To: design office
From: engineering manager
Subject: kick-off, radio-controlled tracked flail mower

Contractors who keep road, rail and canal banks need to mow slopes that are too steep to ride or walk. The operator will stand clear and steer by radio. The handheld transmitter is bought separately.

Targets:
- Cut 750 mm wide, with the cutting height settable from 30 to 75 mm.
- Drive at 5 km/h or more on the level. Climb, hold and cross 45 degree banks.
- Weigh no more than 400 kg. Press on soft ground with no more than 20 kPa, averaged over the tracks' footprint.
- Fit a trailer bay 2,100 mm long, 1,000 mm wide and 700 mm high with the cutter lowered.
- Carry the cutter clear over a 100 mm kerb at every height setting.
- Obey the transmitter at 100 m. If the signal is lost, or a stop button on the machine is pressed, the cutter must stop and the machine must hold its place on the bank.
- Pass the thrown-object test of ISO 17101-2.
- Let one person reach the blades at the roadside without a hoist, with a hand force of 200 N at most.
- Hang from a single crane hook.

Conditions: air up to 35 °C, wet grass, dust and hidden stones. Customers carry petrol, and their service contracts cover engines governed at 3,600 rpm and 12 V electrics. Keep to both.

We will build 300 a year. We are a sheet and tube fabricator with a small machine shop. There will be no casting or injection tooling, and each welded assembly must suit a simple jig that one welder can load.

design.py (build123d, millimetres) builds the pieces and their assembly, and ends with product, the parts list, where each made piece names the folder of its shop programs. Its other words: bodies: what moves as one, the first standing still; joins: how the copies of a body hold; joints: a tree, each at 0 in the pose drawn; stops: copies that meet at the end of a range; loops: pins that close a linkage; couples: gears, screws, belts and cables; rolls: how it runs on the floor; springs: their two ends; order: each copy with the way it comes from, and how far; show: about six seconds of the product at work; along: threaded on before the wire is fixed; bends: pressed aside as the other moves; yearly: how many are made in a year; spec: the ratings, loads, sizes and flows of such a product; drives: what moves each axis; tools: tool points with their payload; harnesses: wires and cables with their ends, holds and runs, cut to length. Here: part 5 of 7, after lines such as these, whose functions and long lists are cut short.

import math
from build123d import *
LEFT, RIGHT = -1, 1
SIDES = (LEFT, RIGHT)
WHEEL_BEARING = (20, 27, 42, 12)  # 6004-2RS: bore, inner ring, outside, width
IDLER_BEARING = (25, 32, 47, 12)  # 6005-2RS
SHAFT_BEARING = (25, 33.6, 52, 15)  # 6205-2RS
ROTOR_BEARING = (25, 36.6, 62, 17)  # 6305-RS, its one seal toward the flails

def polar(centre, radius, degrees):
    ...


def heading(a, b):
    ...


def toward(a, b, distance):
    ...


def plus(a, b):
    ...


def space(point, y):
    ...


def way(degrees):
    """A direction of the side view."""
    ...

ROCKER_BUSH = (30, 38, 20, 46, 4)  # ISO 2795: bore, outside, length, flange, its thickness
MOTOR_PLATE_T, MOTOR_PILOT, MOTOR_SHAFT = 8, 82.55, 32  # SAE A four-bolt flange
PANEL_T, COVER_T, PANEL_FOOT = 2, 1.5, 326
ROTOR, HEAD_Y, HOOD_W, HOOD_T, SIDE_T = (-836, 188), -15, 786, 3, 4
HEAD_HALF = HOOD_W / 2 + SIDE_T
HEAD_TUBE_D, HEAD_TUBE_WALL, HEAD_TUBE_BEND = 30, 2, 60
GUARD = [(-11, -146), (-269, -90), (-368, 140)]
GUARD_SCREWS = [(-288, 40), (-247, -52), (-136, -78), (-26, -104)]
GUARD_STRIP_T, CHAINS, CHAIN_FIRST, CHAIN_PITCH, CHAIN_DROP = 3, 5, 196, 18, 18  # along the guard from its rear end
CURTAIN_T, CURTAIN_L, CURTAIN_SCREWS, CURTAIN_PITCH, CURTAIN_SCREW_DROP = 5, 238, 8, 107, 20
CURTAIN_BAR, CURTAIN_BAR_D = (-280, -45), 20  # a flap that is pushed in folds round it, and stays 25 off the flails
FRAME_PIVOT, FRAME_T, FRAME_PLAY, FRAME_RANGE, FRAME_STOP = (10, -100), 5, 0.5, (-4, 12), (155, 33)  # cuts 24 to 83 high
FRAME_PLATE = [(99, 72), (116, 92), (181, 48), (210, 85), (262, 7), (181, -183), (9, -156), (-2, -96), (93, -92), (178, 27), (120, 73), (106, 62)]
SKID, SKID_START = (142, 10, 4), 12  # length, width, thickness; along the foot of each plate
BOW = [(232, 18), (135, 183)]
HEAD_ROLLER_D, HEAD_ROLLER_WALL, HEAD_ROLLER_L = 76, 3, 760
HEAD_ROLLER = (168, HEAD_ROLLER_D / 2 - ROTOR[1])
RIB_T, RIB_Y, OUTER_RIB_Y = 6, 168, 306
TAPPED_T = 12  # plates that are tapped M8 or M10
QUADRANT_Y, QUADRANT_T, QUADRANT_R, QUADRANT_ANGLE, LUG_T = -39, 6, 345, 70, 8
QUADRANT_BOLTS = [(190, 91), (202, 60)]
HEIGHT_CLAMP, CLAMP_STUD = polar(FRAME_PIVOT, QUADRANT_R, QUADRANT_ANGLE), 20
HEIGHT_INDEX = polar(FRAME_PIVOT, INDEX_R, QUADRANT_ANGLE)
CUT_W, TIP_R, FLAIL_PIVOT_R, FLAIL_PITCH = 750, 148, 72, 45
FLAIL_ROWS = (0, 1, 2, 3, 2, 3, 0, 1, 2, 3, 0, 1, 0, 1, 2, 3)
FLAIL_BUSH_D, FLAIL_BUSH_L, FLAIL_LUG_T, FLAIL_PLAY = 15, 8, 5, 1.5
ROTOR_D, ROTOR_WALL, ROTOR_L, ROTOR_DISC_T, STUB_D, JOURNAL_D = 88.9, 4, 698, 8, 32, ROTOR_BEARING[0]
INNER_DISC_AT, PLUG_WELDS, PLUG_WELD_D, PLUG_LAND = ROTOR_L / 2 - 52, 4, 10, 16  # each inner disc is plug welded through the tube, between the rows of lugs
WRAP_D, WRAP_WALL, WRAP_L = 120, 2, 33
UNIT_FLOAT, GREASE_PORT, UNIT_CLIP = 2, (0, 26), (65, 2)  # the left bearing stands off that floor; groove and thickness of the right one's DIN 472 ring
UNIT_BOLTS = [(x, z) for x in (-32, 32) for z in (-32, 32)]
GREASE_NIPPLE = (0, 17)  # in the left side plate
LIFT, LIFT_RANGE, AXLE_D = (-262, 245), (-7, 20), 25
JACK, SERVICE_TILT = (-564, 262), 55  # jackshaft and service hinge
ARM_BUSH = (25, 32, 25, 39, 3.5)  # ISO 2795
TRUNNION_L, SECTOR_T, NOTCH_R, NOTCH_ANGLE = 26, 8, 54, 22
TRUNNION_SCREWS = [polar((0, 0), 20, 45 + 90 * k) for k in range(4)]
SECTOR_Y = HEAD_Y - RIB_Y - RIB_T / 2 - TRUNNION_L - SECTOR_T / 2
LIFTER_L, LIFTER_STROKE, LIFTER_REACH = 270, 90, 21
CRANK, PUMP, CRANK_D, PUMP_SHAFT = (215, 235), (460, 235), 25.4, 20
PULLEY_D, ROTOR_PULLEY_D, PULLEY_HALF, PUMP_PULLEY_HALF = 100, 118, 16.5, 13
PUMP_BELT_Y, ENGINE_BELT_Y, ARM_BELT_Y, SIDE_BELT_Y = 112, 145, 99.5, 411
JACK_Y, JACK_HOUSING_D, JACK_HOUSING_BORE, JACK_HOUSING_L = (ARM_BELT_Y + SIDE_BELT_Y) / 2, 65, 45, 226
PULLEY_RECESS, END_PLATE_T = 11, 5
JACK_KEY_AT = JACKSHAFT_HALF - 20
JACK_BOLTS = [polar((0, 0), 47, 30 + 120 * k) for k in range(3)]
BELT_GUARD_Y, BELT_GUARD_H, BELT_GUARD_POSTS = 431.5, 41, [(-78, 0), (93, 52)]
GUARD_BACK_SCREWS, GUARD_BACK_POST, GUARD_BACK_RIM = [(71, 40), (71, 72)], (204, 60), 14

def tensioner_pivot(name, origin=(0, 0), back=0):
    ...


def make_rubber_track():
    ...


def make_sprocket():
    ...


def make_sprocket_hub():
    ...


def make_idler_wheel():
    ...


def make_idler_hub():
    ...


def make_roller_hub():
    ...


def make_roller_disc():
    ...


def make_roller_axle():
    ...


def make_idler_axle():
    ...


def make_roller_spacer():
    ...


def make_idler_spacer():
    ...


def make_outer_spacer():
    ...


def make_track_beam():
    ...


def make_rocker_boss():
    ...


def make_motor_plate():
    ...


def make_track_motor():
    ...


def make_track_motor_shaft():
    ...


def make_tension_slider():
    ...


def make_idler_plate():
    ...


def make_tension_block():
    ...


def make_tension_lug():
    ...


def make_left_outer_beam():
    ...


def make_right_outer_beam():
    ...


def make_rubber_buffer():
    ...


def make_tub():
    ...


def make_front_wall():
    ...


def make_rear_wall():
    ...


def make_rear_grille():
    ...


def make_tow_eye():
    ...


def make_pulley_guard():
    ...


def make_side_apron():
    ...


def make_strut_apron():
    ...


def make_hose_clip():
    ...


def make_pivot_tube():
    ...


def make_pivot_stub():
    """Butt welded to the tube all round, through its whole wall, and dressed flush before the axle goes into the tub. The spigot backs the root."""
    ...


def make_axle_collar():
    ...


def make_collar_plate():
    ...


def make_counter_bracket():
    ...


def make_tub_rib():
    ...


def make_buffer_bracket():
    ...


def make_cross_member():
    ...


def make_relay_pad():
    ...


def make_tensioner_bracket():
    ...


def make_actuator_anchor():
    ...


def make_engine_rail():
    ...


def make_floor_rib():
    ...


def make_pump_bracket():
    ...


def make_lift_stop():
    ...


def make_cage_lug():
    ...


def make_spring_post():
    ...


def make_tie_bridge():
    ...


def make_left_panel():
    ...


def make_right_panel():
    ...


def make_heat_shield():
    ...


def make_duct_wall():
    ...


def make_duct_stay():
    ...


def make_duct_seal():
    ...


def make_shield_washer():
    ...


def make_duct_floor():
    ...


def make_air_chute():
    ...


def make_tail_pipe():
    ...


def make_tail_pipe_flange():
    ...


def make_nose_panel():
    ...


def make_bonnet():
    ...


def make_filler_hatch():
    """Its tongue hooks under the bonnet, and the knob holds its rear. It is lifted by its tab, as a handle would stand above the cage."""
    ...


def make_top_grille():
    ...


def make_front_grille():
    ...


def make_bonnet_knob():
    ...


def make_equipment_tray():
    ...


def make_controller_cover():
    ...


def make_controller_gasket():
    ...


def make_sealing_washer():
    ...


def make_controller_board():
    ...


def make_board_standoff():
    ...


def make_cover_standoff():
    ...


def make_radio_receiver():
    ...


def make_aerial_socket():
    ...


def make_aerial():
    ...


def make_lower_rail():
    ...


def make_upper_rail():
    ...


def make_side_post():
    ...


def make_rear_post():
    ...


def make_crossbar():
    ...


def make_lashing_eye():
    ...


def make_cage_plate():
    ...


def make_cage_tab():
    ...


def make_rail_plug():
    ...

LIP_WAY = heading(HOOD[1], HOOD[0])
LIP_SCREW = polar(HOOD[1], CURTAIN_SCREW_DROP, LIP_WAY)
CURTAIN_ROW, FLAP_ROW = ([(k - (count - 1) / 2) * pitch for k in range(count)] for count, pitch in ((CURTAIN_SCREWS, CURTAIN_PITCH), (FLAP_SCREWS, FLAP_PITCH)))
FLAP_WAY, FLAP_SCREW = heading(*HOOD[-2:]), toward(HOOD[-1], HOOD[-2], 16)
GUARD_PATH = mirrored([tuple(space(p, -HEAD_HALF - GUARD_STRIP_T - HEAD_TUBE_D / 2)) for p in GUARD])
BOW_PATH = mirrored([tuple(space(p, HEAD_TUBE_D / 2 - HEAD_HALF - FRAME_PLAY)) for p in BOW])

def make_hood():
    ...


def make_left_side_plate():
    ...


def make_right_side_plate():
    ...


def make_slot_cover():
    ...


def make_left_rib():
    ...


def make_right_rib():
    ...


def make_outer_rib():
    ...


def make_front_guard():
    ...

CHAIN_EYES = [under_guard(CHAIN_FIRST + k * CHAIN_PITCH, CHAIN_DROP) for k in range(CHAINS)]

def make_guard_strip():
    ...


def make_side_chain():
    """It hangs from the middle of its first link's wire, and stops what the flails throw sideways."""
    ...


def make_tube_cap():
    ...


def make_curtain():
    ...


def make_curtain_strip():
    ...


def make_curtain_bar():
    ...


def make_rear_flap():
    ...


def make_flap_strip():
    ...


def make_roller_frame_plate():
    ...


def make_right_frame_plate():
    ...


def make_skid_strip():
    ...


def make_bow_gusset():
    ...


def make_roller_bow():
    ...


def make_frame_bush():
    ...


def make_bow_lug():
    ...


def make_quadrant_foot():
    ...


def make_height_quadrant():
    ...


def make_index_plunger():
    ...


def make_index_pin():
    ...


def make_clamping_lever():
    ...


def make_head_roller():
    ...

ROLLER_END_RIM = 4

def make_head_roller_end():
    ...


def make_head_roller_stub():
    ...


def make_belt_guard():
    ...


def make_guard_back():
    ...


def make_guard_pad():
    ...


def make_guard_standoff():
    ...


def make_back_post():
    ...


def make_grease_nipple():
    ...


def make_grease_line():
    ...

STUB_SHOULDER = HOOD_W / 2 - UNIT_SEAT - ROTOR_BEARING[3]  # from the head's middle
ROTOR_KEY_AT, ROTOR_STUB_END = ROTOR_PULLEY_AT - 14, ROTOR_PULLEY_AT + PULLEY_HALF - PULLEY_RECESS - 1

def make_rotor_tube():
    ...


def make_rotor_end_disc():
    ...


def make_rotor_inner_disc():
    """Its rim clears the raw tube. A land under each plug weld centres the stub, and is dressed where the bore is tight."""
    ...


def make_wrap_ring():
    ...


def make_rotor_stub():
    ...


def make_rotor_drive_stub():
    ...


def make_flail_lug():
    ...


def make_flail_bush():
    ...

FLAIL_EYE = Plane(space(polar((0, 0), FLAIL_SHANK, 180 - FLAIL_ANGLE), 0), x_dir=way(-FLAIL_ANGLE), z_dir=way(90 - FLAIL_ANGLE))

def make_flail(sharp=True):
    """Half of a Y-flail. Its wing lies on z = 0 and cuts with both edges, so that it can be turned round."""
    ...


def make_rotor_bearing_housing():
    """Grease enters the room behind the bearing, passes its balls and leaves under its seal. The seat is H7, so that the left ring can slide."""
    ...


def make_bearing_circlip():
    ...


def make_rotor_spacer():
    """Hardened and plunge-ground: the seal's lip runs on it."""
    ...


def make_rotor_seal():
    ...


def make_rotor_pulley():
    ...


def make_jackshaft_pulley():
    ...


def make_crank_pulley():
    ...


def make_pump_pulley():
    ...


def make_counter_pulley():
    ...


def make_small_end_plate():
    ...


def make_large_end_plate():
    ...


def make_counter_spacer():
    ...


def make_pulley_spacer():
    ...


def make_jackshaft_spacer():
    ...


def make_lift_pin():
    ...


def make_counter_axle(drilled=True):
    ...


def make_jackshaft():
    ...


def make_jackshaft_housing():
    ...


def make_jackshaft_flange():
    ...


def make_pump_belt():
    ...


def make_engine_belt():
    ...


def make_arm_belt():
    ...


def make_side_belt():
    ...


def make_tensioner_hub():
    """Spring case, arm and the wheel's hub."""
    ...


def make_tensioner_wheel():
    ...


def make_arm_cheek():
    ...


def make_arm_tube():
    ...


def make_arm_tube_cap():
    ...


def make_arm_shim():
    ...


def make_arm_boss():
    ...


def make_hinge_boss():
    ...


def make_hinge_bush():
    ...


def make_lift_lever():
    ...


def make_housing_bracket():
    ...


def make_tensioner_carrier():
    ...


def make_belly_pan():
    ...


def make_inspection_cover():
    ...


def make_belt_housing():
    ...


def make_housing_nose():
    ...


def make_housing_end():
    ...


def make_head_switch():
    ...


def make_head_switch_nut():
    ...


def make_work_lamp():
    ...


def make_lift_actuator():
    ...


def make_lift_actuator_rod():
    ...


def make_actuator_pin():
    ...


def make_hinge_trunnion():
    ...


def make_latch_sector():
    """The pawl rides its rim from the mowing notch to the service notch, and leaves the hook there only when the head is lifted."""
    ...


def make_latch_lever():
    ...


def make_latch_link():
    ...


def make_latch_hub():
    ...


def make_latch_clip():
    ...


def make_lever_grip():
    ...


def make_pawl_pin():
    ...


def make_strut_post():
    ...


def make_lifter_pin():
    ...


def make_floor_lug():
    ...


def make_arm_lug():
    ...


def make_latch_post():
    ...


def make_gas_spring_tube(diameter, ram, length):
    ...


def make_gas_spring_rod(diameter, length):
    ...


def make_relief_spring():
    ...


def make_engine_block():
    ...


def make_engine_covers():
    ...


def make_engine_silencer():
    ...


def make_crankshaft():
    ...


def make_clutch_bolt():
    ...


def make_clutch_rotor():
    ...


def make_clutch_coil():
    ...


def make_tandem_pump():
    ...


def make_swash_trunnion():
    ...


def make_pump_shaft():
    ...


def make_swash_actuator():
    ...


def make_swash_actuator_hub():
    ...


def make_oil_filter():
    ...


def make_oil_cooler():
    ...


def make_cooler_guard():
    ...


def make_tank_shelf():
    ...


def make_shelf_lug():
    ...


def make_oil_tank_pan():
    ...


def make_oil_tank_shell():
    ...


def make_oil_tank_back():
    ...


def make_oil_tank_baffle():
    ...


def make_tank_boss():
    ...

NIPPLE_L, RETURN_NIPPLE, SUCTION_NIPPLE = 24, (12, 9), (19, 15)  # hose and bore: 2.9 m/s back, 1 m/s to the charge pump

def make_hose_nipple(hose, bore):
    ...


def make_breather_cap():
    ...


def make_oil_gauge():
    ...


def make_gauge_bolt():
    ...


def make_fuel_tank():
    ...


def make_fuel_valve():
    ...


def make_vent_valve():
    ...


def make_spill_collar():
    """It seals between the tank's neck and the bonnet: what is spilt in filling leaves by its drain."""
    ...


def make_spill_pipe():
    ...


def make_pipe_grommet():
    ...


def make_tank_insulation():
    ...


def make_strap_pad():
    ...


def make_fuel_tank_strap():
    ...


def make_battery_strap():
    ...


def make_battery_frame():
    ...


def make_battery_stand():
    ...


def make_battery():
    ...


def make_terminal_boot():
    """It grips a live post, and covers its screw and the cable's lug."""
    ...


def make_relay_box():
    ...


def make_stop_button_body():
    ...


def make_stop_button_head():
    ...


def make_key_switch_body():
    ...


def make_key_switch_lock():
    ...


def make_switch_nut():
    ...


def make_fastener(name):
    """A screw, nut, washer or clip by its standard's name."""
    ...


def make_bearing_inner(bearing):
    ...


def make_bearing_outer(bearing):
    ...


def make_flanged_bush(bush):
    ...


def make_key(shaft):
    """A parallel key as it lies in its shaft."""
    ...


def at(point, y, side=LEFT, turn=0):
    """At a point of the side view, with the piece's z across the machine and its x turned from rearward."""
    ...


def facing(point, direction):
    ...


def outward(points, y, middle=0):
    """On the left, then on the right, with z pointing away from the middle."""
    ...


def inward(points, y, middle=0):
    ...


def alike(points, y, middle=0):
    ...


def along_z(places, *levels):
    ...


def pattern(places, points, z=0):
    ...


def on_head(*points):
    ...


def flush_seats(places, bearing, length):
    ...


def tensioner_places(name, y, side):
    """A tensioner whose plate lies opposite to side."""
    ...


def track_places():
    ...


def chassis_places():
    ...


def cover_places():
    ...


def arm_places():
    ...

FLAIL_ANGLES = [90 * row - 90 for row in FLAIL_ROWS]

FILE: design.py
FLAILS = [(polar(ROTOR, FLAIL_PIVOT_R, angle), HEAD_Y + (k - (len(FLAIL_ROWS) - 1) / 2) * FLAIL_PITCH) for k, angle in enumerate(FLAIL_ANGLES)]


def head_places():
    centre, inner, frame = [at(ROTOR, HEAD_Y)], HOOD_W / 2, HEAD_HALF + FRAME_PLAY
    lip = Plane(space(plus(ROTOR, LIP_SCREW), HEAD_Y), x_dir=(0, -1, 0), z_dir=way(LIP_WAY - 90)).location
    flap = Plane(space(plus(ROTOR, FLAP_SCREW), HEAD_Y), x_dir=(0, -1, 0), z_dir=way(FLAP_WAY - 90)).location
    row, jack = [(x, 0) for x in CURTAIN_ROW], [at(JACK, JACK_Y, RIGHT)]
    flails = [at(p, y, LEFT if y < HEAD_Y else RIGHT, angle) for (p, y), angle in zip(FLAILS, FLAIL_ANGLES)]
    half, clamp = FLAIL_BUSH_L / 2, [at(plus(ROTOR, HEIGHT_CLAMP), QUADRANT_Y - QUADRANT_T / 2, turn=150)]
    pulley, jack_pulleys = [at(ROTOR, SIDE_BELT_Y, RIGHT)], outward([JACK], SIDE_BELT_Y - JACK_Y, JACK_Y)
    lug_y, sector = QUADRANT_Y + (QUADRANT_T + TAPPED_T) / 2, [at(JACK, SECTOR_Y)]
    index = [at(plus(ROTOR, HEIGHT_INDEX), lug_y + TAPPED_T / 2, RIGHT)]
    rotor_bearings = [at(ROTOR, HEAD_Y - STUB_SHOULDER + UNIT_FLOAT), at(ROTOR, HEAD_Y + STUB_SHOULDER, RIGHT)]
    foot = on_head(FRAME_PLATE[6], FRAME_PLATE[5])
    skid, bend = toward(*foot, SKID_START + SKID[0] / 2), toward(*on_head(*BOW[::-1]), HEAD_TUBE_BEND)
    return {
        "Hood": centre,
        "Left side plate": [at(ROTOR, HEAD_Y - inner - SIDE_T / 2)],
        "Right side plate": [at(ROTOR, HEAD_Y + inner + SIDE_T / 2)],
        "Left rib": [at(ROTOR, HEAD_Y - RIB_Y)],
        "Right rib": [at(ROTOR, HEAD_Y + RIB_Y)],
        "Outer rib": [at(ROTOR, OUTER_RIB_Y - TAPPED_T / 2)],
        "Front guard": [Pos(space(ROTOR, HEAD_Y))],
        "Guard strip": alike([ROTOR], HEAD_HALF + GUARD_STRIP_T / 2, HEAD_Y),
        "Tube cap": [Pos(space(ROTOR, HEAD_Y)) * facing(GUARD_PATH[end], way(heading(GUARD[1], GUARD[0]))) for end in (0, -1)],
        "Bow cap": [Pos(space(ROTOR, HEAD_Y)) * facing(BOW_PATH[end], way(heading(BOW[1], BOW[0]))) for end in (0, -1)],
        "Guard screw": outward(on_head(*GUARD_SCREWS), HEAD_HALF + GUARD_STRIP_T, HEAD_Y),
        "Side chain": [Pos(x, HEAD_Y + s * (HEAD_HALF + GUARD_STRIP_T / 2), z - 0.55) for s in SIDES for x, z in on_head(*CHAIN_EYES)],
        "Guard nut": inward(on_head(*GUARD_SCREWS), inner, HEAD_Y),
        "Curtain": [lip],
        "Curtain strip": along_z([lip], CURTAIN_T),
        "Curtain screw": pattern([lip], row, CURTAIN_T + PANEL_T),
        "Curtain nut": pattern([lip * Rot(180, 0, 0)], row, HOOD_T),
        "Curtain bar": [at(plus(ROTOR, CURTAIN_BAR), HEAD_Y)],
        "Rear flap": along_z([flap], HOOD_T),
        "Flap strip": along_z([flap], HOOD_T + CURTAIN_T),
        "Flap screw": pattern([flap * Rot(180, 0, 0)], [(x, 0) for x in FLAP_ROW]),
        "Flap nut": pattern([flap], [(x, 0) for x in FLAP_ROW], HOOD_T + CURTAIN_T + PANEL_T),
        "Roller frame plate": [at(ROTOR, HEAD_Y - frame - FRAME_T / 2)],
        "Right frame plate": [at(ROTOR, HEAD_Y + frame + FRAME_T / 2)],
        "Skid strip": [Plane(space(skid, HEAD_Y + s * (frame + FRAME_T + SKID[1] / 2)), way(heading(*foot)), way(heading(*foot) + 90)).location for s in SIDES],
        "Bow gusset": [Plane(space(bend, HEAD_Y + s * (frame - HEAD_TUBE_D / 2 - HEAD_TUBE_BEND)), (0, s, 0), way(heading(*BOW) - 90 * s)).location for s in SIDES],
        "Roller bow": [Pos(space(ROTOR, HEAD_Y))],
        "Bow lug": [at(plus(ROTOR, HEIGHT_CLAMP), lug_y)],
        "Frame bush": outward(on_head(FRAME_PIVOT), HEAD_HALF, HEAD_Y),
        "Frame washer": outward(on_head(FRAME_PIVOT), frame + FRAME_T + FRAME_PLAY, HEAD_Y),
        "Frame bolt": outward(on_head(FRAME_PIVOT), frame + FRAME_T + FRAME_PLAY + 2.5, HEAD_Y),
        "Frame nut": inward(on_head(FRAME_PIVOT), inner, HEAD_Y),
        "Stop screw": outward(on_head(FRAME_STOP), HEAD_HALF, HEAD_Y),
        "Stop nut": inward(on_head(FRAME_STOP), inner, HEAD_Y),
        "Quadrant foot": [at(ROTOR, lug_y)],
        "Height quadrant": [at(ROTOR, QUADRANT_Y)],
        "Quadrant bolt": [at(p, QUADRANT_Y - QUADRANT_T / 2) for p in on_head(*QUADRANT_BOLTS)],
        "Clamp washer": clamp,
        "Clamping lever": along_z(clamp, 2.5),
        "Index plunger": index,
        "Index pin": index,
        "Head roller": [at(plus(ROTOR, HEAD_ROLLER), HEAD_Y)],
        "Head roller end": outward(on_head(HEAD_ROLLER), HEAD_ROLLER_L / 2, HEAD_Y),
        "Head roller bearing inner": inward(on_head(HEAD_ROLLER), HEAD_ROLLER_L / 2 + ROLLER_END_RIM, HEAD_Y),
        "Head roller bearing outer": inward(on_head(HEAD_ROLLER), HEAD_ROLLER_L / 2 + ROLLER_END_RIM, HEAD_Y),
        "Head roller stub": outward(on_head(HEAD_ROLLER), HEAD_ROLLER_L / 2 + ROLLER_END_RIM, HEAD_Y),
        "Head roller screw": outward(on_head(HEAD_ROLLER), frame + FRAME_T, HEAD_Y),
        "Rotor tube": centre,
        "Rotor end disc": outward([ROTOR], ROTOR_L / 2, HEAD_Y),
        "Rotor inner disc": outward([ROTOR], INNER_DISC_AT, HEAD_Y),
        "Wrap ring": outward([ROTOR], ROTOR_L / 2 + ROTOR_DISC_T + WRAP_L / 2, HEAD_Y),
        "Rotor stub": rotor_bearings[:1],
        "Rotor drive stub": rotor_bearings[1:],
        "Flail lug": along_z(flails, -half - FLAIL_LUG_T, half),
        "Flail": [place * Rot(turn, 0, 0) * FLAIL_EYE.location.inverse() for place in flails for turn in (0, 180)],
        "Flail bush": along_z(flails, -half),
        "Flail bolt": along_z(flails, half + FLAIL_LUG_T),
        "Flail nut": along_z([place * Rot(180, 0, 0) for place in flails], half + FLAIL_LUG_T),
        "Rotor bearing housing": inward([ROTOR], inner, HEAD_Y),
        "Rotor bearing inner": rotor_bearings,
        "Rotor bearing outer": rotor_bearings,
        "Bearing circlip": [at(ROTOR, HEAD_Y + STUB_SHOULDER)],
        "Rotor seal": [at(ROTOR, HEAD_Y + inner)],
        "Slot cover": [at(ROTOR, HEAD_Y + HEAD_HALF + PANEL_T)],
        "Bearing washer": [at(p, HEAD_Y + s * HEAD_HALF, s) for s, bolts in zip(SIDES, (UNIT_BOLTS, UNIT_BOLTS[1::2])) for p in on_head(*bolts)],
        "Bearing screw": [at(p, HEAD_Y - HEAD_HALF - 2) for p in on_head(*UNIT_BOLTS)],
        "Bearing bolt": [at(p, HEAD_Y + HEAD_HALF + 2, RIGHT) for p in on_head(*UNIT_BOLTS)],
        "Grease nipple": [at(plus(ROTOR, GREASE_NIPPLE), HEAD_Y - HEAD_HALF)],
        "Grease line": [at(plus(ROTOR, GREASE_PORT), HEAD_Y + inner, RIGHT, 90)],
        "Rotor spacer": along_z(rotor_bearings[1:], ROTOR_BEARING[3]),
        "Rotor key": [at(ROTOR, HEAD_Y + STUB_SHOULDER + ROTOR_KEY_AT, RIGHT)],
        "Rotor pulley": pulley,
        "Rotor pulley end plate": along_z(pulley, PULLEY_HALF - PULLEY_RECESS),
        "Rotor pulley bolt": along_z(pulley, PULLEY_HALF - PULLEY_RECESS + END_PLATE_T),
        "Side belt": [at(ROTOR, SIDE_BELT_Y)],
        **tensioner_places("Side", SIDE_BELT_Y, RIGHT),
        "Side tensioner nut": [at(tensioner_pivot("Side"), HEAD_Y + inner)],
        "Belt guard": [at(ROTOR, BELT_GUARD_Y, RIGHT)],
        "Guard pad": [at(ROTOR, HEAD_Y + HEAD_HALF + RIB_T)],
        "Guard back": [at(ROTOR, HEAD_Y + HEAD_HALF + RIB_T)],
        "Back screw": [at(p, HEAD_Y + HEAD_HALF + RIB_T + COVER_T, RIGHT) for p in on_head(*GUARD_BACK_SCREWS)],
        "Standoff nut": [at(p, HEAD_Y + inner) for p in on_head(*BELT_GUARD_POSTS)],
        "Guard standoff": [at(p, HEAD_Y + HEAD_HALF, RIGHT) for p in on_head(*BELT_GUARD_POSTS)],
        "Back post": [at(plus(ROTOR, GUARD_BACK_POST), HEAD_Y + HEAD_HALF + RIB_T + COVER_T, RIGHT)],
        "Belt guard screw": [at(p, BELT_GUARD_Y, RIGHT) for p in on_head(*BELT_GUARD_POSTS, GUARD_BACK_POST)],
        "Jackshaft housing": jack,
        "Jackshaft flange": [at(JACK, OUTER_RIB_Y + RIB_T / 2)],
        "Jackshaft flange bolt": [at(plus(JACK, p), OUTER_RIB_Y + RIB_T, RIGHT) for p in JACK_BOLTS],
        "Jackshaft": jack,
        "Jackshaft spacer": jack,
        "Jackshaft bearing inner": flush_seats(jack, SHAFT_BEARING, JACK_HOUSING_L),
        "Jackshaft bearing outer": flush_seats(jack, SHAFT_BEARING, JACK_HOUSING_L),
        "Pulley spacer": outward([JACK], JACK_HOUSING_L / 2, JACK_Y),
        "Jackshaft key": outward([JACK], JACK_KEY_AT, JACK_Y),
        "Jackshaft pulley": jack_pulleys,
        "Jackshaft end plate": along_z(jack_pulleys, PULLEY_HALF - PULLEY_RECESS),
        "Jackshaft bolt": along_z(jack_pulleys, PULLEY_HALF - PULLEY_RECESS + END_PLATE_T),
        "Hinge trunnion": [at(JACK, HEAD_Y - RIB_Y - RIB_T / 2)],
        "Latch sector": sector,
        "Trunnion screw": pattern(sector, TRUNNION_SCREWS, SECTOR_T / 2),
        "Trunnion nut": [at(plus(JACK, p), HEAD_Y - RIB_Y + RIB_T / 2, RIGHT) for p in TRUNNION_SCREWS],
    }


PLACES = chassis_places() | cover_places() | track_places() | arm_places() | head_places()

# Fasteners by standard and size, each with the names that it goes by
FASTENERS = {
    "ISO4017 M6x10": ["Swash screw", "Oil tank screw", "Fuel strap screw", "Battery strap screw", "Battery terminal screw", "Starter terminal screw", "Earth screw",
                      "Relay box screw", "Receiver screw", "Housing screw", "Duct screw", "Belly screw"],
    "ISO4017 M6x12": ["Shelf screw", "Cooler screw", "Shield screw"],
    "ISO4017 M8x16": ["Jackshaft flange bolt", "Duct stay bolt"],
    "ISO4017 M8x20": ["Pump pulley bolt"],
    "ISO4017 M8x55": ["Clutch stay"],
    "ISO4017 M10x16": ["Cage bolt", "Quadrant bolt"],
    "ISO4017 M10x20": ["Cage tab bolt", "Bearing bolt", "Cooler guard bolt"],
    "ISO4017 M10x25": ["Motor bolt", "Pump bolt", "Rotor pulley bolt", "Jackshaft bolt", "Idler bolt", "Counter pulley bolt"],
    "ISO4017 M10x35": ["Flail bolt"],
    "ISO4017 M10x45": ["Engine bolt", "Engine tensioner bolt", "Arm tensioner bolt"],
    "ISO4017 M10x50": ["Side tensioner bolt"],
    "ISO4017 M10x55": ["Pump tensioner bolt"],
    "ISO4017 M12x25": ["Rocker bolt", "Sprocket bolt", "Axle bolt", "Counter axle bolt", "Frame bolt"],
    "ISO4017 M12x120": ["Tension screw"],
    "ISO4762 M10x20": ["Bearing screw"],
    "ISO4762 M10x25": ["Roller screw", "Head roller screw"],
    "ISO7380 M4x6": ["Inspection screw"],
    "ISO7380 M4x8": ["Controller screw"],
    "ISO7380 M6x12": ["Tray screw", "Nose screw", "Bonnet screw", "Belt guard screw", "Back screw", "Rear grille screw", "Tail pipe screw"],
    "ISO7380 M6x16": ["Panel screw", "Clip screw", "Apron screw"],
    "ISO7380 M6x20": ["Curtain screw", "Flap screw"],
    "ISO7380 M8x16": ["Stop screw"],
    "ISO7380 M8x20": ["Guard screw"],
    "ISO10642 M10x55": ["Trunnion screw"],
    "ISO4032 M12": ["Frame nut", "Tension nut", "Tension lock nut"],
    "ISO7040 M6": ["Curtain nut", "Flap nut", "Clip nut"],
    "ISO7040 M8": ["Stay nut", "Guard nut", "Stop nut"],
    "ISO7040 M10": ["Buffer nut", "Flail nut", "Lamp nut", "Trunnion nut"],
    "CLINCH M4": ["Inspection nut"],
    "CLINCH M6": ["Knob nut", "Cooler nut", "Oil tank nut", "Left panel nut", "Right panel nut", "Tray nut", "Nose nut", "Bonnet nut",
                  "Rear grille nut", "Tail pipe nut", "Fuel strap nut", "Standoff nut"],
    "ISO7089 M10": ["Engine washer", "Pump washer", "Bearing washer"],
    "ISO7089 M12": ["Frame washer"],
    "DIN6799 6": ["Strut clip", "Lifter clip"],
    "DIN6799 9": ["Actuator clip"],
    "DIN9021 M6 large washer": ["Apron washer"],
    "DIN9021 M10 large washer": ["Clamp washer", "Counter pulley washer"],
    "DIN440 M12 large washer": ["Rocker washer", "Sprocket washer", "Axle washer", "Counter axle washer"],
    "DIN929 M6 weld nut": ["Duct nut", "Apron nut"],
    "DIN929 M10 weld nut": ["Weld nut", "Gauge nut", "Pump tensioner nut", "Side tensioner nut", "Cooler guard nut"],
}
STANDARD = {name: standard for standard, names in FASTENERS.items() for name in names}


def copies(name, piece=None):
    piece = piece or make_fastener(STANDARD[name])
    return [place * piece for place in PLACES[name]]


if __name__ == "__main__":
    assembly = Compound(children=[
        *copies("Tub", make_tub()),  # Tub
        *copies("Front wall", make_front_wall()),  # Front wall
        *copies("Rear wall", make_rear_wall()),  # Rear wall
        *copies("Tow eye", make_tow_eye()),  # Tow eye
        *copies("Pulley guard", make_pulley_guard()),  # Pulley guard
        *copies("Knob nut"),  # Knob nut
        *copies("Weld nut"),  # Weld nut
        *copies("Rear grille", make_rear_grille()),  # Rear grille
        *copies("Rear grille nut"),  # Rear grille nut
        *copies("Rear grille screw"),  # Rear grille screw
        *copies("Side apron", make_side_apron()),  # Side apron
        *copies("Strut apron", make_strut_apron()),  # Strut apron
        *copies("Apron nut"),  # Apron nut
        *copies("Apron washer"),  # Apron washer
        *copies("Apron screw"),  # Apron screw
        *copies("Hose clip", make_hose_clip()),  # Hose clip
        *copies("Clip screw"),  # Clip screw
        *copies("Clip nut"),  # Clip nut
        *copies("Tensioner bracket", make_tensioner_bracket()),  # Tensioner bracket
        *copies("Engine tensioner hub", make_tensioner_hub()),  # Engine tensioner hub
        *copies("Engine tensioner wheel", make_tensioner_wheel()),  # Engine tensioner wheel
        *copies("Engine tensioner bolt"),  # Engine tensioner bolt
        *copies("Pump tensioner hub", make_tensioner_hub()),  # Pump tensioner hub
        *copies("Pump tensioner wheel", make_tensioner_wheel()),  # Pump tensioner wheel
        *copies("Pump tensioner bolt"),  # Pump tensioner bolt
        *copies("Pump tensioner nut"),  # Pump tensioner nut
        *copies("Pivot tube", make_pivot_tube()),  # Pivot tube
        *copies("Pivot stub", make_pivot_stub()),  # Pivot stub
        *copies("Axle collar", make_axle_collar()),  # Axle collar
        *copies("Collar plate", make_collar_plate()),  # Collar plate
        *copies("Counter bracket", make_counter_bracket()),  # Counter bracket
        *copies("Tub rib", make_tub_rib()),  # Tub rib
        *copies("Buffer bracket", make_buffer_bracket()),  # Buffer bracket
        *copies("Rubber buffer", make_rubber_buffer()),  # Rubber buffer
        *copies("Buffer nut"),  # Buffer nut
        *copies("Cross member", make_cross_member()),  # Cross member
        *copies("Actuator anchor", make_actuator_anchor()),  # Actuator anchor
        *copies("Engine rail", make_engine_rail()),  # Engine rail
        *copies("Floor rib", make_floor_rib()),  # Floor rib
        *copies("Pump bracket", make_pump_bracket()),  # Pump bracket
        *copies("Cage lug", make_cage_lug()),  # Cage lug
        *copies("Lift stop", make_lift_stop()),  # Lift stop
        *copies("Spring post", make_spring_post()),  # Spring post
        *copies("Tie bridge", make_tie_bridge()),  # Tie bridge
        *copies("Engine block", make_engine_block()),  # Engine block
        *copies("Engine covers", make_engine_covers()),  # Engine covers
        *copies("Engine silencer", make_engine_silencer()),  # Engine silencer
        *copies("Heat shield", make_heat_shield()),  # Heat shield
        *copies("Duct wall", make_duct_wall()),  # Duct wall
        *copies("Shield washer", make_shield_washer()),  # Shield washer
        *copies("Shield screw"),  # Shield screw
        *copies("Duct floor", make_duct_floor()),  # Duct floor
        *copies("Air chute", make_air_chute()),  # Air chute
        *copies("Duct stay", make_duct_stay()),  # Duct stay
        *copies("Duct stay bolt"),  # Duct stay bolt
        *copies("Duct nut"),  # Duct nut
        *copies("Duct screw"),  # Duct screw
        *copies("Crankshaft", make_crankshaft()),  # Crankshaft
        *copies("Engine washer"),  # Engine washer
        *copies("Engine bolt"),  # Engine bolt
        *copies("Crank key", make_key(CRANK_D)),  # Crank key
        *copies("Crank pulley", make_crank_pulley()),  # Crank pulley
        *copies("Clutch rotor", make_clutch_rotor()),  # Clutch rotor
        *copies("Clutch coil", make_clutch_coil()),  # Clutch coil
        *copies("Clutch end plate", make_large_end_plate()),  # Clutch end plate
        *copies("Clutch bolt", make_clutch_bolt()),  # Clutch bolt
        *copies("Clutch stay"),  # Clutch stay
        *copies("Stay nut"),  # Stay nut
        *copies("Tandem pump", make_tandem_pump()),  # Tandem pump
        *copies("Pump shaft", make_pump_shaft()),  # Pump shaft
        *copies("Pump washer"),  # Pump washer
        *copies("Pump bolt"),  # Pump bolt
        *copies("Pump key", make_key(PUMP_SHAFT)),  # Pump key
        *copies("Pump pulley", make_pump_pulley()),  # Pump pulley
        *copies("Pump pulley end plate", make_small_end_plate()),  # Pump pulley end plate
        *copies("Pump pulley bolt"),  # Pump pulley bolt
        *copies("Pump belt", make_pump_belt()),  # Pump belt
        *copies("Swash actuator", make_swash_actuator()),  # Swash actuator
        *copies("Swash actuator hub", make_swash_actuator_hub()),  # Swash actuator hub
        *copies("Swash trunnion", make_swash_trunnion()),  # Swash trunnion
        *copies("Swash screw"),  # Swash screw
        *copies("Oil filter", make_oil_filter()),  # Oil filter
        *copies("Tank shelf", make_tank_shelf()),  # Tank shelf
        *copies("Shelf lug", make_shelf_lug()),  # Shelf lug
        *copies("Shelf screw"),  # Shelf screw
        *copies("Oil cooler", make_oil_cooler()),  # Oil cooler
        *copies("Cooler nut"),  # Cooler nut

        *copies("Cooler screw"),  # Cooler screw
        *copies("Cooler guard", make_cooler_guard()),  # Cooler guard
        *copies("Cooler guard bolt"),  # Cooler guard bolt
        *copies("Cooler guard nut"),  # Cooler guard nut
        *copies("Oil tank pan", make_oil_tank_pan()),  # Oil tank pan
        *copies("Oil tank shell", make_oil_tank_shell()),  # Oil tank shell
        *copies("Oil tank back", make_oil_tank_back()),  # Oil tank back
        *copies("Oil tank baffle", make_oil_tank_baffle()),  # Oil tank baffle
        *copies("Tank boss", make_tank_boss()),  # Tank boss
        *copies("Hose nipple", make_hose_nipple(*RETURN_NIPPLE)),  # Hose nipple
        *copies("Suction nipple", make_hose_nipple(*SUCTION_NIPPLE)),  # Suction nipple
        *copies("Breather cap", make_breather_cap()),  # Breather cap
        *copies("Oil tank nut"),  # Oil tank nut
        *copies("Oil tank screw"),  # Oil tank screw
        *copies("Oil gauge", make_oil_gauge()),  # Oil gauge
        *copies("Gauge bolt", make_gauge_bolt()),  # Gauge bolt
        *copies("Gauge nut"),  # Gauge nut
        *copies("Tank insulation", make_tank_insulation()),  # Tank insulation
        *copies("Fuel tank", make_fuel_tank()),  # Fuel tank
        *copies("Fuel valve", make_fuel_valve()),  # Fuel valve
        *copies("Vent valve", make_vent_valve()),  # Vent valve
        *copies("Spill collar", make_spill_collar()),  # Spill collar
        *copies("Spill pipe", make_spill_pipe()),  # Spill pipe
        *copies("Pipe grommet", make_pipe_grommet()),  # Pipe grommet
        *copies("Fuel tank strap", make_fuel_tank_strap()),  # Fuel tank strap
        *copies("Fuel strap screw"),  # Fuel strap screw
        *copies("Fuel strap nut"),  # Fuel strap nut
        *copies("Strap pad", make_strap_pad()),  # Strap pad
        *copies("Battery", make_battery()),  # Battery
        *copies("Battery stand", make_battery_stand()),  # Battery stand
        *copies("Battery frame", make_battery_frame()),  # Battery frame
        *copies("Battery strap", make_battery_strap()),  # Battery strap
        *copies("Battery strap screw"),  # Battery strap screw
        *copies("Battery terminal screw"),  # Battery terminal screw
        *copies("Starter terminal screw"),  # Starter terminal screw
        *copies("Terminal boot", make_terminal_boot()),  # Terminal boot
        *copies("Earth screw"),  # Earth screw
        *copies("Relay pad", make_relay_pad()),  # Relay pad
        *copies("Relay box", make_relay_box()),  # Relay box
        *copies("Relay box screw"),  # Relay box screw
        *copies("Stop button body", make_stop_button_body()),  # Stop button body
        *copies("Stop button head", make_stop_button_head()),  # Stop button head
        *copies("Stop button nut", make_switch_nut()),  # Stop button nut
        *copies("Key switch body", make_key_switch_body()),  # Key switch body
        *copies("Key switch lock", make_key_switch_lock()),  # Key switch lock
        *copies("Key switch nut", make_switch_nut()),  # Key switch nut
        *copies("Left panel", make_left_panel()),  # Left panel
        *copies("Right panel", make_right_panel()),  # Right panel
        *copies("Left panel nut"),  # Left panel nut
        *copies("Right panel nut"),  # Right panel nut
        *copies("Duct seal", make_duct_seal()),  # Duct seal
        *copies("Tail pipe", make_tail_pipe()),  # Tail pipe
        *copies("Tail pipe flange", make_tail_pipe_flange()),  # Tail pipe flange
        *copies("Tail pipe nut"),  # Tail pipe nut
        *copies("Tail pipe screw"),  # Tail pipe screw
        *copies("Panel screw"),  # Panel screw
        *copies("Equipment tray", make_equipment_tray()),  # Equipment tray
        *copies("Tray nut"),  # Tray nut
        *copies("Tray screw"),  # Tray screw
        *copies("Radio receiver", make_radio_receiver()),  # Radio receiver
        *copies("Aerial socket", make_aerial_socket()),  # Aerial socket
        *copies("Aerial", make_aerial()),  # Aerial
        *copies("Receiver screw"),  # Receiver screw
        *copies("Board standoff", make_board_standoff()),  # Board standoff
        *copies("Controller board", make_controller_board()),  # Controller board
        *copies("Cover standoff", make_cover_standoff()),  # Cover standoff
        *copies("Controller gasket", make_controller_gasket()),  # Controller gasket
        *copies("Controller cover", make_controller_cover()),  # Controller cover
        *copies("Sealing washer", make_sealing_washer()),  # Sealing washer
        *copies("Controller screw"),  # Controller screw
        *copies("Nose panel", make_nose_panel()),  # Nose panel
        *copies("Nose nut"),  # Nose nut
        *copies("Nose screw"),  # Nose screw
        *copies("Bonnet", make_bonnet()),  # Bonnet
        *copies("Top grille", make_top_grille()),  # Top grille
        *copies("Front grille", make_front_grille()),  # Front grille
        *copies("Filler hatch", make_filler_hatch()),  # Filler hatch
        *copies("Bonnet knob", make_bonnet_knob()),  # Bonnet knob
        *copies("Bonnet nut"),  # Bonnet nut
        *copies("Bonnet screw"),  # Bonnet screw
        *copies("Lower rail", make_lower_rail()),  # Lower rail
        *copies("Upper rail", make_upper_rail()),  # Upper rail
        *copies("Side post", make_side_post()),  # Side post
        *copies("Rear post", make_rear_post()),  # Rear post
        *copies("Crossbar", make_crossbar()),  # Crossbar
        *copies("Lashing eye", make_lashing_eye()),  # Lashing eye
        *copies("Cage plate", make_cage_plate()),  # Cage plate
        *copies("Cage tab", make_cage_tab()),  # Cage tab
        *copies("Rail plug", make_rail_plug()),  # Rail plug
        *copies("Cage bolt"),  # Cage bolt
        *copies("Cage tab bolt"),  # Cage tab bolt
        *copies("Track beam", make_track_beam()),  # Track beam
        *copies("Rocker boss", make_rocker_boss()),  # Rocker boss
        *copies("Outer rocker bush", make_flanged_bush(ROCKER_BUSH)),  # Outer rocker bush
        *copies("Inner rocker bush", make_flanged_bush(ROCKER_BUSH)),  # Inner rocker bush
        *copies("Rocker washer"),  # Rocker washer
        *copies("Rocker bolt"),  # Rocker bolt
        *copies("Motor plate", make_motor_plate()),  # Motor plate
        *copies("Track motor", make_track_motor()),  # Track motor
        *copies("Track motor shaft", make_track_motor_shaft()),  # Track motor shaft
        *copies("Motor bolt"),  # Motor bolt
        *copies("Sprocket key", make_key(MOTOR_SHAFT)),  # Sprocket key
        *copies("Sprocket hub", make_sprocket_hub()),  # Sprocket hub
        *copies("Sprocket", make_sprocket()),  # Sprocket
        *copies("Sprocket washer"),  # Sprocket washer
        *copies("Sprocket bolt"),  # Sprocket bolt
        *copies("Roller axle", make_roller_axle()),  # Roller axle
        *copies("Roller hub", make_roller_hub()),  # Roller hub
        *copies("Roller disc", make_roller_disc()),  # Roller disc
        *copies("Roller bearing inner", make_bearing_inner(WHEEL_BEARING)),  # Roller bearing inner
        *copies("Roller bearing outer", make_bearing_outer(WHEEL_BEARING)),  # Roller bearing outer
        *copies("Roller spacer", make_roller_spacer()),  # Roller spacer
        *copies("Outer spacer", make_outer_spacer()),  # Outer spacer
        *copies("Left outer beam", make_left_outer_beam()),  # Left outer beam
        *copies("Right outer beam", make_right_outer_beam()),  # Right outer beam
        *copies("Roller screw"),  # Roller screw
        *copies("Tension slider", make_tension_slider()),  # Tension slider
        *copies("Tension block", make_tension_block()),  # Tension block
        *copies("Tension lug", make_tension_lug()),  # Tension lug
        *copies("Tension screw"),  # Tension screw
        *copies("Tension nut"),  # Tension nut
        *copies("Tension lock nut"),  # Tension lock nut
        *copies("Idler plate", make_idler_plate()),  # Idler plate
        *copies("Idler axle", make_idler_axle()),  # Idler axle
        *copies("Idler hub", make_idler_hub()),  # Idler hub
        *copies("Idler wheel", make_idler_wheel()),  # Idler wheel
        *copies("Idler bearing inner", make_bearing_inner(IDLER_BEARING)),  # Idler bearing inner
        *copies("Idler bearing outer", make_bearing_outer(IDLER_BEARING)),  # Idler bearing outer
        *copies("Idler spacer", make_idler_spacer()),  # Idler spacer
        *copies("Idler end plate", make_large_end_plate()),  # Idler end plate
        *copies("Idler bolt"),  # Idler bolt
        *copies("Rubber track", make_rubber_track()),  # Rubber track
        *copies("Lift pin", make_lift_pin()),  # Lift pin
        *copies("Arm shim", make_arm_shim()),  # Arm shim
        *copies("Axle washer"),  # Axle washer
        *copies("Axle bolt"),  # Axle bolt
        *copies("Counter axle", make_counter_axle()),  # Counter axle
        *copies("Counter axle washer"),  # Counter axle washer
        *copies("Counter axle bolt"),  # Counter axle bolt
        *copies("Counter pulley washer"),  # Counter pulley washer
        *copies("Counter pulley bolt"),  # Counter pulley bolt
        *copies("Counter pulley", make_counter_pulley()),  # Counter pulley
        *copies("Counter bearing inner", make_bearing_inner(SHAFT_BEARING)),  # Counter bearing inner
        *copies("Counter bearing outer", make_bearing_outer(SHAFT_BEARING)),  # Counter bearing outer
        *copies("Counter spacer", make_counter_spacer()),  # Counter spacer
        *copies("Engine belt", make_engine_belt()),  # Engine belt
        *copies("Arm cheek", make_arm_cheek()),  # Arm cheek
        *copies("Arm tube", make_arm_tube()),  # Arm tube
        *copies("Arm tube cap", make_arm_tube_cap()),  # Arm tube cap
        *copies("Arm boss", make_arm_boss()),  # Arm boss
        *copies("Arm bush", make_flanged_bush(ARM_BUSH)),  # Arm bush
        *copies("Hinge boss", make_hinge_boss()),  # Hinge boss
        *copies("Hinge bush", make_hinge_bush()),  # Hinge bush
        *copies("Lift lever", make_lift_lever()),  # Lift lever
        *copies("Housing bracket", make_housing_bracket()),  # Housing bracket
        *copies("Tensioner carrier", make_tensioner_carrier()),  # Tensioner carrier
        *copies("Belly pad", make_relay_pad()),  # Belly pad
        *copies("Belly pan", make_belly_pan()),  # Belly pan
        *copies("Belly screw"),  # Belly screw
        *copies("Arm belt", make_arm_belt()),  # Arm belt
        *copies("Arm tensioner hub", make_tensioner_hub()),  # Arm tensioner hub
        *copies("Arm tensioner wheel", make_tensioner_wheel()),  # Arm tensioner wheel
        *copies("Arm tensioner bolt"),  # Arm tensioner bolt
        *copies("Belt housing", make_belt_housing()),  # Belt housing
        *copies("Housing nose", make_housing_nose()),  # Housing nose
        *copies("Housing end", make_housing_end()),  # Housing end
        *copies("Housing screw"),  # Housing screw
        *copies("Inspection cover", make_inspection_cover()),  # Inspection cover
        *copies("Inspection screw"),  # Inspection screw
        *copies("Inspection nut"),  # Inspection nut
        *copies("Head switch", make_head_switch()),  # Head switch
        *copies("Head switch nut", make_head_switch_nut()),  # Head switch nut
        *copies("Work lamp", make_work_lamp()),  # Work lamp
        *copies("Lamp nut"),  # Lamp nut
        *copies("Lift actuator", make_lift_actuator()),  # Lift actuator
        *copies("Lift actuator rod", make_lift_actuator_rod()),  # Lift actuator rod
        *copies("Actuator pin", make_actuator_pin()),  # Actuator pin
        *copies("Actuator clip"),  # Actuator clip
        *copies("Latch post", make_latch_post()),  # Latch post
        *copies("Strut post", make_strut_post()),  # Strut post
        *copies("Latch lever", make_latch_lever()),  # Latch lever
        *copies("Latch link", make_latch_link()),  # Latch link
        *copies("Latch hub", make_latch_hub()),  # Latch hub
        *copies("Latch clip", make_latch_clip()),  # Latch clip
        *copies("Lever grip", make_lever_grip()),  # Lever grip
        *copies("Pawl pin", make_pawl_pin()),  # Pawl pin
        *copies("Gas spring tube", make_gas_spring_tube(15, 6, 105)),  # Gas spring tube
        *copies("Gas spring rod", make_gas_spring_rod(6, 100)),  # Gas spring rod
        *copies("Strut clip"),  # Strut clip
        *copies("Relief spring", make_relief_spring()),  # Relief spring
        *copies("Floor lug", make_floor_lug()),  # Floor lug
        *copies("Arm lug", make_arm_lug()),  # Arm lug
        *copies("Lifter pin", make_lifter_pin()),  # Lifter pin
        *copies("Lifter post", make_strut_post()),  # Lifter post
        *copies("Gas strut tube", make_gas_spring_tube(22, 10, 140)),  # Gas strut tube
        *copies("Gas strut rod", make_gas_spring_rod(10, 155)),  # Gas strut rod
        *copies("Lifter clip"),  # Lifter clip
        *copies("Hood", make_hood()),  # Hood
        *copies("Left side plate", make_left_side_plate()),  # Left side plate
        *copies("Right side plate", make_right_side_plate()),  # Right side plate
        *copies("Left rib", make_left_rib()),  # Left rib
        *copies("Right rib", make_right_rib()),  # Right rib
        *copies("Outer rib", make_outer_rib()),  # Outer rib
        *copies("Front guard", make_front_guard()),  # Front guard
        *copies("Guard strip", make_guard_strip()),  # Guard strip
        *copies("Tube cap", make_tube_cap()),  # Tube cap
        *copies("Bow cap", make_tube_cap()),  # Bow cap
        *copies("Guard screw"),  # Guard screw
        *copies("Side chain", make_side_chain()),  # Side chain
        *copies("Guard nut"),  # Guard nut
        *copies("Curtain", make_curtain()),  # Curtain
        *copies("Curtain strip", make_curtain_strip()),  # Curtain strip
        *copies("Curtain screw"),  # Curtain screw
        *copies("Curtain nut"),  # Curtain nut
        *copies("Curtain bar", make_curtain_bar()),  # Curtain bar
        *copies("Rear flap", make_rear_flap()),  # Rear flap
        *copies("Flap strip", make_flap_strip()),  # Flap strip
        *copies("Flap screw"),  # Flap screw
        *copies("Flap nut"),  # Flap nut
        *copies("Roller frame plate", make_roller_frame_plate()),  # Roller frame plate
        *copies("Right frame plate", make_right_frame_plate()),  # Right frame plate
        *copies("Skid strip", make_skid_strip()),  # Skid strip
        *copies("Bow gusset", make_bow_gusset()),  # Bow gusset
        *copies("Roller bow", make_roller_bow()),  # Roller bow
        *copies("Bow lug", make_bow_lug()),  # Bow lug
        *copies("Frame bush", make_frame_bush()),  # Frame bush
        *copies("Frame washer"),  # Frame washer
        *copies("Frame bolt"),  # Frame bolt
        *copies("Frame nut"),  # Frame nut
        *copies("Stop screw"),  # Stop screw
        *copies("Stop nut"),  # Stop nut
        *copies("Quadrant foot", make_quadrant_foot()),  # Quadrant foot
        *copies("Height quadrant", make_height_quadrant()),  # Height quadrant
        *copies("Quadrant bolt"),  # Quadrant bolt
        *copies("Clamp washer"),  # Clamp washer
        *copies("Clamping lever", make_clamping_lever()),  # Clamping lever
        *copies("Index plunger", make_index_plunger()),  # Index plunger
        *copies("Index pin", make_index_pin()),  # Index pin
        *copies("Head roller", make_head_roller()),  # Head roller
        *copies("Head roller end", make_head_roller_end()),  # Head roller end
        *copies("Head roller bearing inner", make_bearing_inner(WHEEL_BEARING)),  # Head roller bearing inner
        *copies("Head roller bearing outer", make_bearing_outer(WHEEL_BEARING)),  # Head roller bearing outer
        *copies("Head roller stub", make_head_roller_stub()),  # Head roller stub
        *copies("Head roller screw"),  # Head roller screw
        *copies("Rotor tube", make_rotor_tube()),  # Rotor tube
        *copies("Rotor end disc", make_rotor_end_disc()),  # Rotor end disc
        *copies("Rotor inner disc", make_rotor_inner_disc()),  # Rotor inner disc
        *copies("Wrap ring", make_wrap_ring()),  # Wrap ring
        *copies("Rotor stub", make_rotor_stub()),  # Rotor stub
        *copies("Rotor drive stub", make_rotor_drive_stub()),  # Rotor drive stub
        *copies("Flail lug", make_flail_lug()),  # Flail lug
        *copies("Flail", make_flail()),  # Flail
        *copies("Flail bush", make_flail_bush()),  # Flail bush
        *copies("Flail bolt"),  # Flail bolt
        *copies("Flail nut"),  # Flail nut
        *copies("Rotor bearing housing", make_rotor_bearing_housing()),  # Rotor bearing housing
        *copies("Rotor bearing inner", make_bearing_inner(ROTOR_BEARING)),  # Rotor bearing inner
        *copies("Rotor bearing outer", make_bearing_outer(ROTOR_BEARING)),  # Rotor bearing outer
        *copies("Bearing circlip", make_bearing_circlip()),  # Bearing circlip
        *copies("Rotor seal", make_rotor_seal()),  # Rotor seal
        *copies("Slot cover", make_slot_cover()),  # Slot cover
        *copies("Bearing washer"),  # Bearing washer
        *copies("Bearing bolt"),  # Bearing bolt
        *copies("Bearing screw"),  # Bearing screw
        *copies("Grease nipple", make_grease_nipple()),  # Grease nipple
        *copies("Grease line", make_grease_line()),  # Grease line
        *copies("Rotor spacer", make_rotor_spacer()),  # Rotor spacer
        *copies("Rotor key", make_key(JOURNAL_D)),  # Rotor key
        *copies("Rotor pulley", make_rotor_pulley()),  # Rotor pulley
        *copies("Rotor pulley end plate", make_large_end_plate()),  # Rotor pulley end plate
        *copies("Rotor pulley bolt"),  # Rotor pulley bolt
        *copies("Side belt", make_side_belt()),  # Side belt
        *copies("Side tensioner hub", make_tensioner_hub()),  # Side tensioner hub
        *copies("Side tensioner wheel", make_tensioner_wheel()),  # Side tensioner wheel
        *copies("Side tensioner bolt"),  # Side tensioner bolt
        *copies("Side tensioner nut"),  # Side tensioner nut
        *copies("Belt guard", make_belt_guard()),  # Belt guard
        *copies("Guard pad", make_guard_pad()),  # Guard pad
        *copies("Guard back", make_guard_back()),  # Guard back
        *copies("Back screw"),  # Back screw
        *copies("Standoff nut"),  # Standoff nut
        *copies("Guard standoff", make_guard_standoff()),  # Guard standoff
        *copies("Back post", make_back_post()),  # Back post
        *copies("Belt guard screw"),  # Belt guard screw
        *copies("Jackshaft housing", make_jackshaft_housing()),  # Jackshaft housing
        *copies("Jackshaft flange", make_jackshaft_flange()),  # Jackshaft flange
        *copies("Jackshaft flange bolt"),  # Jackshaft flange bolt
        *copies("Jackshaft", make_jackshaft()),  # Jackshaft
        *copies("Jackshaft spacer", make_jackshaft_spacer()),  # Jackshaft spacer
        *copies("Jackshaft bearing inner", make_bearing_inner(SHAFT_BEARING)),  # Jackshaft bearing inner
        *copies("Jackshaft bearing outer", make_bearing_outer(SHAFT_BEARING)),  # Jackshaft bearing outer
        *copies("Pulley spacer", make_pulley_spacer()),  # Pulley spacer
        *copies("Jackshaft key", make_key(AXLE_D)),  # Jackshaft key
        *copies("Jackshaft pulley", make_jackshaft_pulley()),  # Jackshaft pulley
        *copies("Jackshaft end plate", make_large_end_plate()),  # Jackshaft end plate
        *copies("Jackshaft bolt"),  # Jackshaft bolt
        *copies("Hinge trunnion", make_hinge_trunnion()),  # Hinge trunnion
        *copies("Latch sector", make_latch_sector()),  # Latch sector
        *copies("Trunnion screw"),  # Trunnion screw
        *copies("Trunnion nut"),  # Trunnion nut
    ])


# The product: pieces, bodies, joins, joints and order of assembly

S235, S355, DC01, STAINLESS, FREE_CUTTING, C45 = "mild steel S235", "structural steel S355", "steel DC01", "stainless steel 304", "free-cutting steel 11SMnPb30", "steel C45"
ORANGE, BLACK, GREY, LIGHT_GREY, DARK_GREY, ZINC = "#f0690f paint", "#151517 paint", "#7c8384 paint", "#a9aca9 paint", "#3c4042 paint", "zinc steel"


def folder(name):
    return name.lower().replace(" ", "_")


def made(material, finish, *names, shape=None):
    return {name: {"folder": folder(shape or name), "material": material, "finish": finish} for name in names}


def bought(what, material, finish, grams, *names, **more):
    return {name: {"bought": what, "material": material, "finish": finish, "grams": grams, **more} for name in names}


COARSE = {4: 0.7, 6: 1, 8: 1.25, 10: 1.5, 12: 1.75}


def thread(d, start, run, male=False, pitch=None):
    return {"male": male, "d": d, "pitch": pitch or COARSE[d], "from": list(Vector(start)), "to": list(Vector(start) + Vector(run))}


def tapped(d, points, top, depth, pitch=None):
    """Threads that run down z from the level top."""
    return [thread(d, (*p, top), (0, 0, -depth), pitch=pitch) for p in points]


MIDDLE = [(0, 0)]
ENGINE = ("fuel-injected petrol engine 420 cc, one cylinder, 10.4 kW at 3600 rpm, 28 N m, control unit with CAN and run input, electronic throttle, fuel pump, "
          "pressure lubrication, cylinder cowl, long dipstick, 12 V starter and 20 A charging coil")
MOTOR = "orbital hydraulic motor 160 cc with spring-applied brake 400 N m and its release screw, 140 bar, 300 N m"
TANDEM = "tandem variable axial piston pump 2 x 7 cc with charge pump, relief and bypass valves and 12 V brake release valve"
ACTUATOR = ("electric linear actuator 12 V 18 A, 6000 N, 8 mm/s, stroke 55, self-locking, with potentiometer, end switches and current-limiting CAN driver "
            "with 120 ohm terminator")
CLUTCH = "electromagnetic clutch-brake 12 V 48 W, 110 N m, 8PK pulley"
STOP = "one-piece emergency stop button with 6.3 tabs, IP67, panel hole 22.3, twist release, positive-opening NC 3 A"
KEY = "ignition key switch with 6.3 tabs, IP67, panel hole 22.3, off and on, 5 A"
RADIO = "radio receiver 2.4 GHz, 12 V 3 W, CAN and stop contact, 300 m, IP67, with stub aerial"
PLUNGER = "spring index plunger M12 x 1.5, hardened pin 8, with knob and rest position"
PROXIMITY = "inductive proximity switch M12 x 1, range 8, 12 V PNP, IP67, with M8 socket and two nuts"
GAS_SPRING = "gas spring with eyes 6/15, stroke 60, length 185, 60 N"
GAS_STRUT = f"gas spring with eyes 10/22, stroke {LIFTER_STROKE}, length {LIFTER_L}, 1000 N"
TENSIONER = "automatic belt tensioner, damped spring arm 75, 18 N m clockwise seen from its bolt head, with flat idler pulley 80 x 32 on a sealed ball bearing"
SWASH = "rotary swash plate actuator 12 V 15 W, 12 N m, with potentiometer and CAN (120 ohm terminator and second address when pin 5 is earthed), spring-centred"
SIGHT_GAUGE = "oil level sight gauge 74 x 26 with two hollow M10 bolts and their seals"
DRY = ("Flail", "Tension", "Curtain", "Flap", "Guard", "Stop", "Trunnion", "Clip", "Clutch stay",  # these have lock nuts
       "Shield",  # these run hot
       "Battery terminal", "Starter terminal", "Earth", "Controller")  # these carry current, or clamp plastic
LOCKED = [name for name, standard in STANDARD.items() if "x" in standard and not name.startswith(DRY)]

PIECES = {
    **made(S235, BLACK, "Tub", "Front wall", "Rear wall", "Pivot tube", "Cross member", "Actuator anchor", "Engine rail", "Pump bracket", "Cage lug",
           "Tensioner bracket", "Battery frame", "Relay pad", "Tank shelf", "Oil tank pan", "Oil tank shell", "Oil tank back", "Tank boss", "Housing bracket",
           "Curtain strip", "Tie bridge", "Flap strip", "Battery stand", "Shelf lug", "Tensioner carrier", "Tub rib"),
    **made(S235, "steel", "Oil tank baffle"),
    **made(S235, BLACK, "Belly pad", shape="Relay pad"),
    **made(S355, BLACK, "Buffer bracket", "Pivot stub", "Axle collar", "Spring post", "Arm cheek", "Arm tube", "Arm tube cap", "Arm boss", "Hinge boss",
           "Lift lever", "Latch post", "Strut post", "Rotor tube", "Rotor end disc", "Rotor inner disc", "Wrap ring", "Rotor stub", "Rotor drive stub",
           "Flail lug", "Roller hub", "Roller disc", "Jackshaft housing", "Jackshaft flange", "Tow eye", "Lift stop", "Floor lug", "Arm lug", "Lifter pin",
           "Collar plate", "Counter bracket", "Cooler guard"),
    **made(S355, BLACK, "Lifter post", shape="Strut post"),
    **made("wear steel 450 HB", "blackened steel", "Latch sector"),
    **made(DC01, BLACK, "Left panel", "Right panel", "Nose panel", "Bonnet", "Top grille", "Front grille", "Rear grille", "Filler hatch",
           "Equipment tray", "Belt housing", "Housing nose", "Housing end", "Fuel tank strap", "Battery strap", "Belly pan", "Pulley guard"),
    **made(S355, DARK_GREY, "Track beam", "Rocker boss", "Motor plate", "Roller axle", "Tension block", "Tension slider", "Tension lug", "Idler plate", "Idler axle"),
    **made(S355, GREY, "Sprocket", "Sprocket hub", "Idler wheel", "Idler hub"),
    **made(S235, LIGHT_GREY, "Left outer beam", "Right outer beam"),
    **made(STAINLESS, "polished stainless steel", "Lower rail", "Upper rail", "Side post", "Rear post", "Crossbar", "Lashing eye", "Cage plate", "Cage tab"),
    **made(STAINLESS, "stainless steel", "Tail pipe", "Tail pipe flange", "Heat shield", "Duct wall", "Duct floor", "Duct stay", "Air chute", "Spill pipe"),
    **made(S235, ORANGE, "Hood", "Left side plate", "Right side plate", "Left rib", "Right rib", "Outer rib", "Quadrant foot", "Guard pad", "Guard strip",
           "Back post", "Tube cap", "Roller frame plate", "Right frame plate", "Skid strip", "Bow gusset", "Bow lug", "Head roller", "Head roller end", "Curtain bar"),
    **made(S355, ORANGE, "Front guard", "Roller bow"),
    **made(S235, ORANGE, "Bow cap", shape="Tube cap"),
    **made(DC01, ORANGE, "Belt guard", "Guard back", "Slot cover"),
    **made(DC01, ZINC, "Inspection cover"),
    **made("ABS", "#34383a plastic", "Controller cover"),
    **made(S355, ZINC, "Pump pulley end plate", shape="Small end plate"),
    **made(S355, ZINC, "Rotor pulley end plate", "Clutch end plate", "Jackshaft end plate", "Idler end plate", shape="Large end plate"),
    **made(S355, ZINC, "Height quadrant", "Latch lever", "Latch link", "Latch hub", "Pawl pin", "Jackshaft spacer"),
    **made(FREE_CUTTING, ZINC, "Roller spacer", "Idler spacer", "Outer spacer", "Counter spacer", "Frame bush", "Head roller stub", "Hinge trunnion",
           "Rotor pulley", "Jackshaft pulley", "Crank pulley", "Pump pulley", "Counter pulley", "Pulley spacer", "Rotor bearing housing"),
    **made(C45, ZINC, "Lift pin", "Counter axle", "Jackshaft", "Actuator pin"),
    **made("alloy steel 42CrMo4", DARK_GREY, "Flail"),
    **made("case-hardening steel 16MnCr5", "blackened steel", "Flail bush", "Rotor spacer"),
    **made("rubber EPDM", "black rubber", "Curtain", "Rear flap", "Side apron", "Strut apron"),
    **made("foam", "black rubber", "Controller gasket", "Strap pad"),  # closed-cell EPDM, self-adhesive, squeezed by a third
    **made("foam", "black rubber", "Tank insulation"),
    **made("spring steel", "blackened steel", "Relief spring"),
    **made("FR4", "green", "Controller board"),
    **made(S235, BLACK, "Floor rib"),
    **{name: {"bought": standard + " thread lock" * (name in LOCKED), "finish": ZINC, **({"material": "steel"} if standard.count(" ") > 1 else {})}
       for name, standard in STANDARD.items()},
    **{f"{name} bearing {part}": {"bought": f"sealed ball bearing {size}-2RS", "material": "bearing steel 100Cr6", "finish": "bright steel", "grams": grams}
       for size, rings, names in ((6004, (22, 47), ("Roller", "Head roller")), (6005, (26, 54), ("Idler",)), (6205, (42, 86), ("Counter", "Jackshaft")))
       for name in names for part, grams in zip(("inner", "outer"), rings)},
    **{f"Rotor bearing {part}": {"bought": "ball bearing 6305-RS C3", "material": "bearing steel 100Cr6", "finish": "bright steel", "grams": grams}
       for part, grams in (("inner", 75), ("outer", 155))},
    "Board standoff": {"bought": "STANDOFF M4x14"},
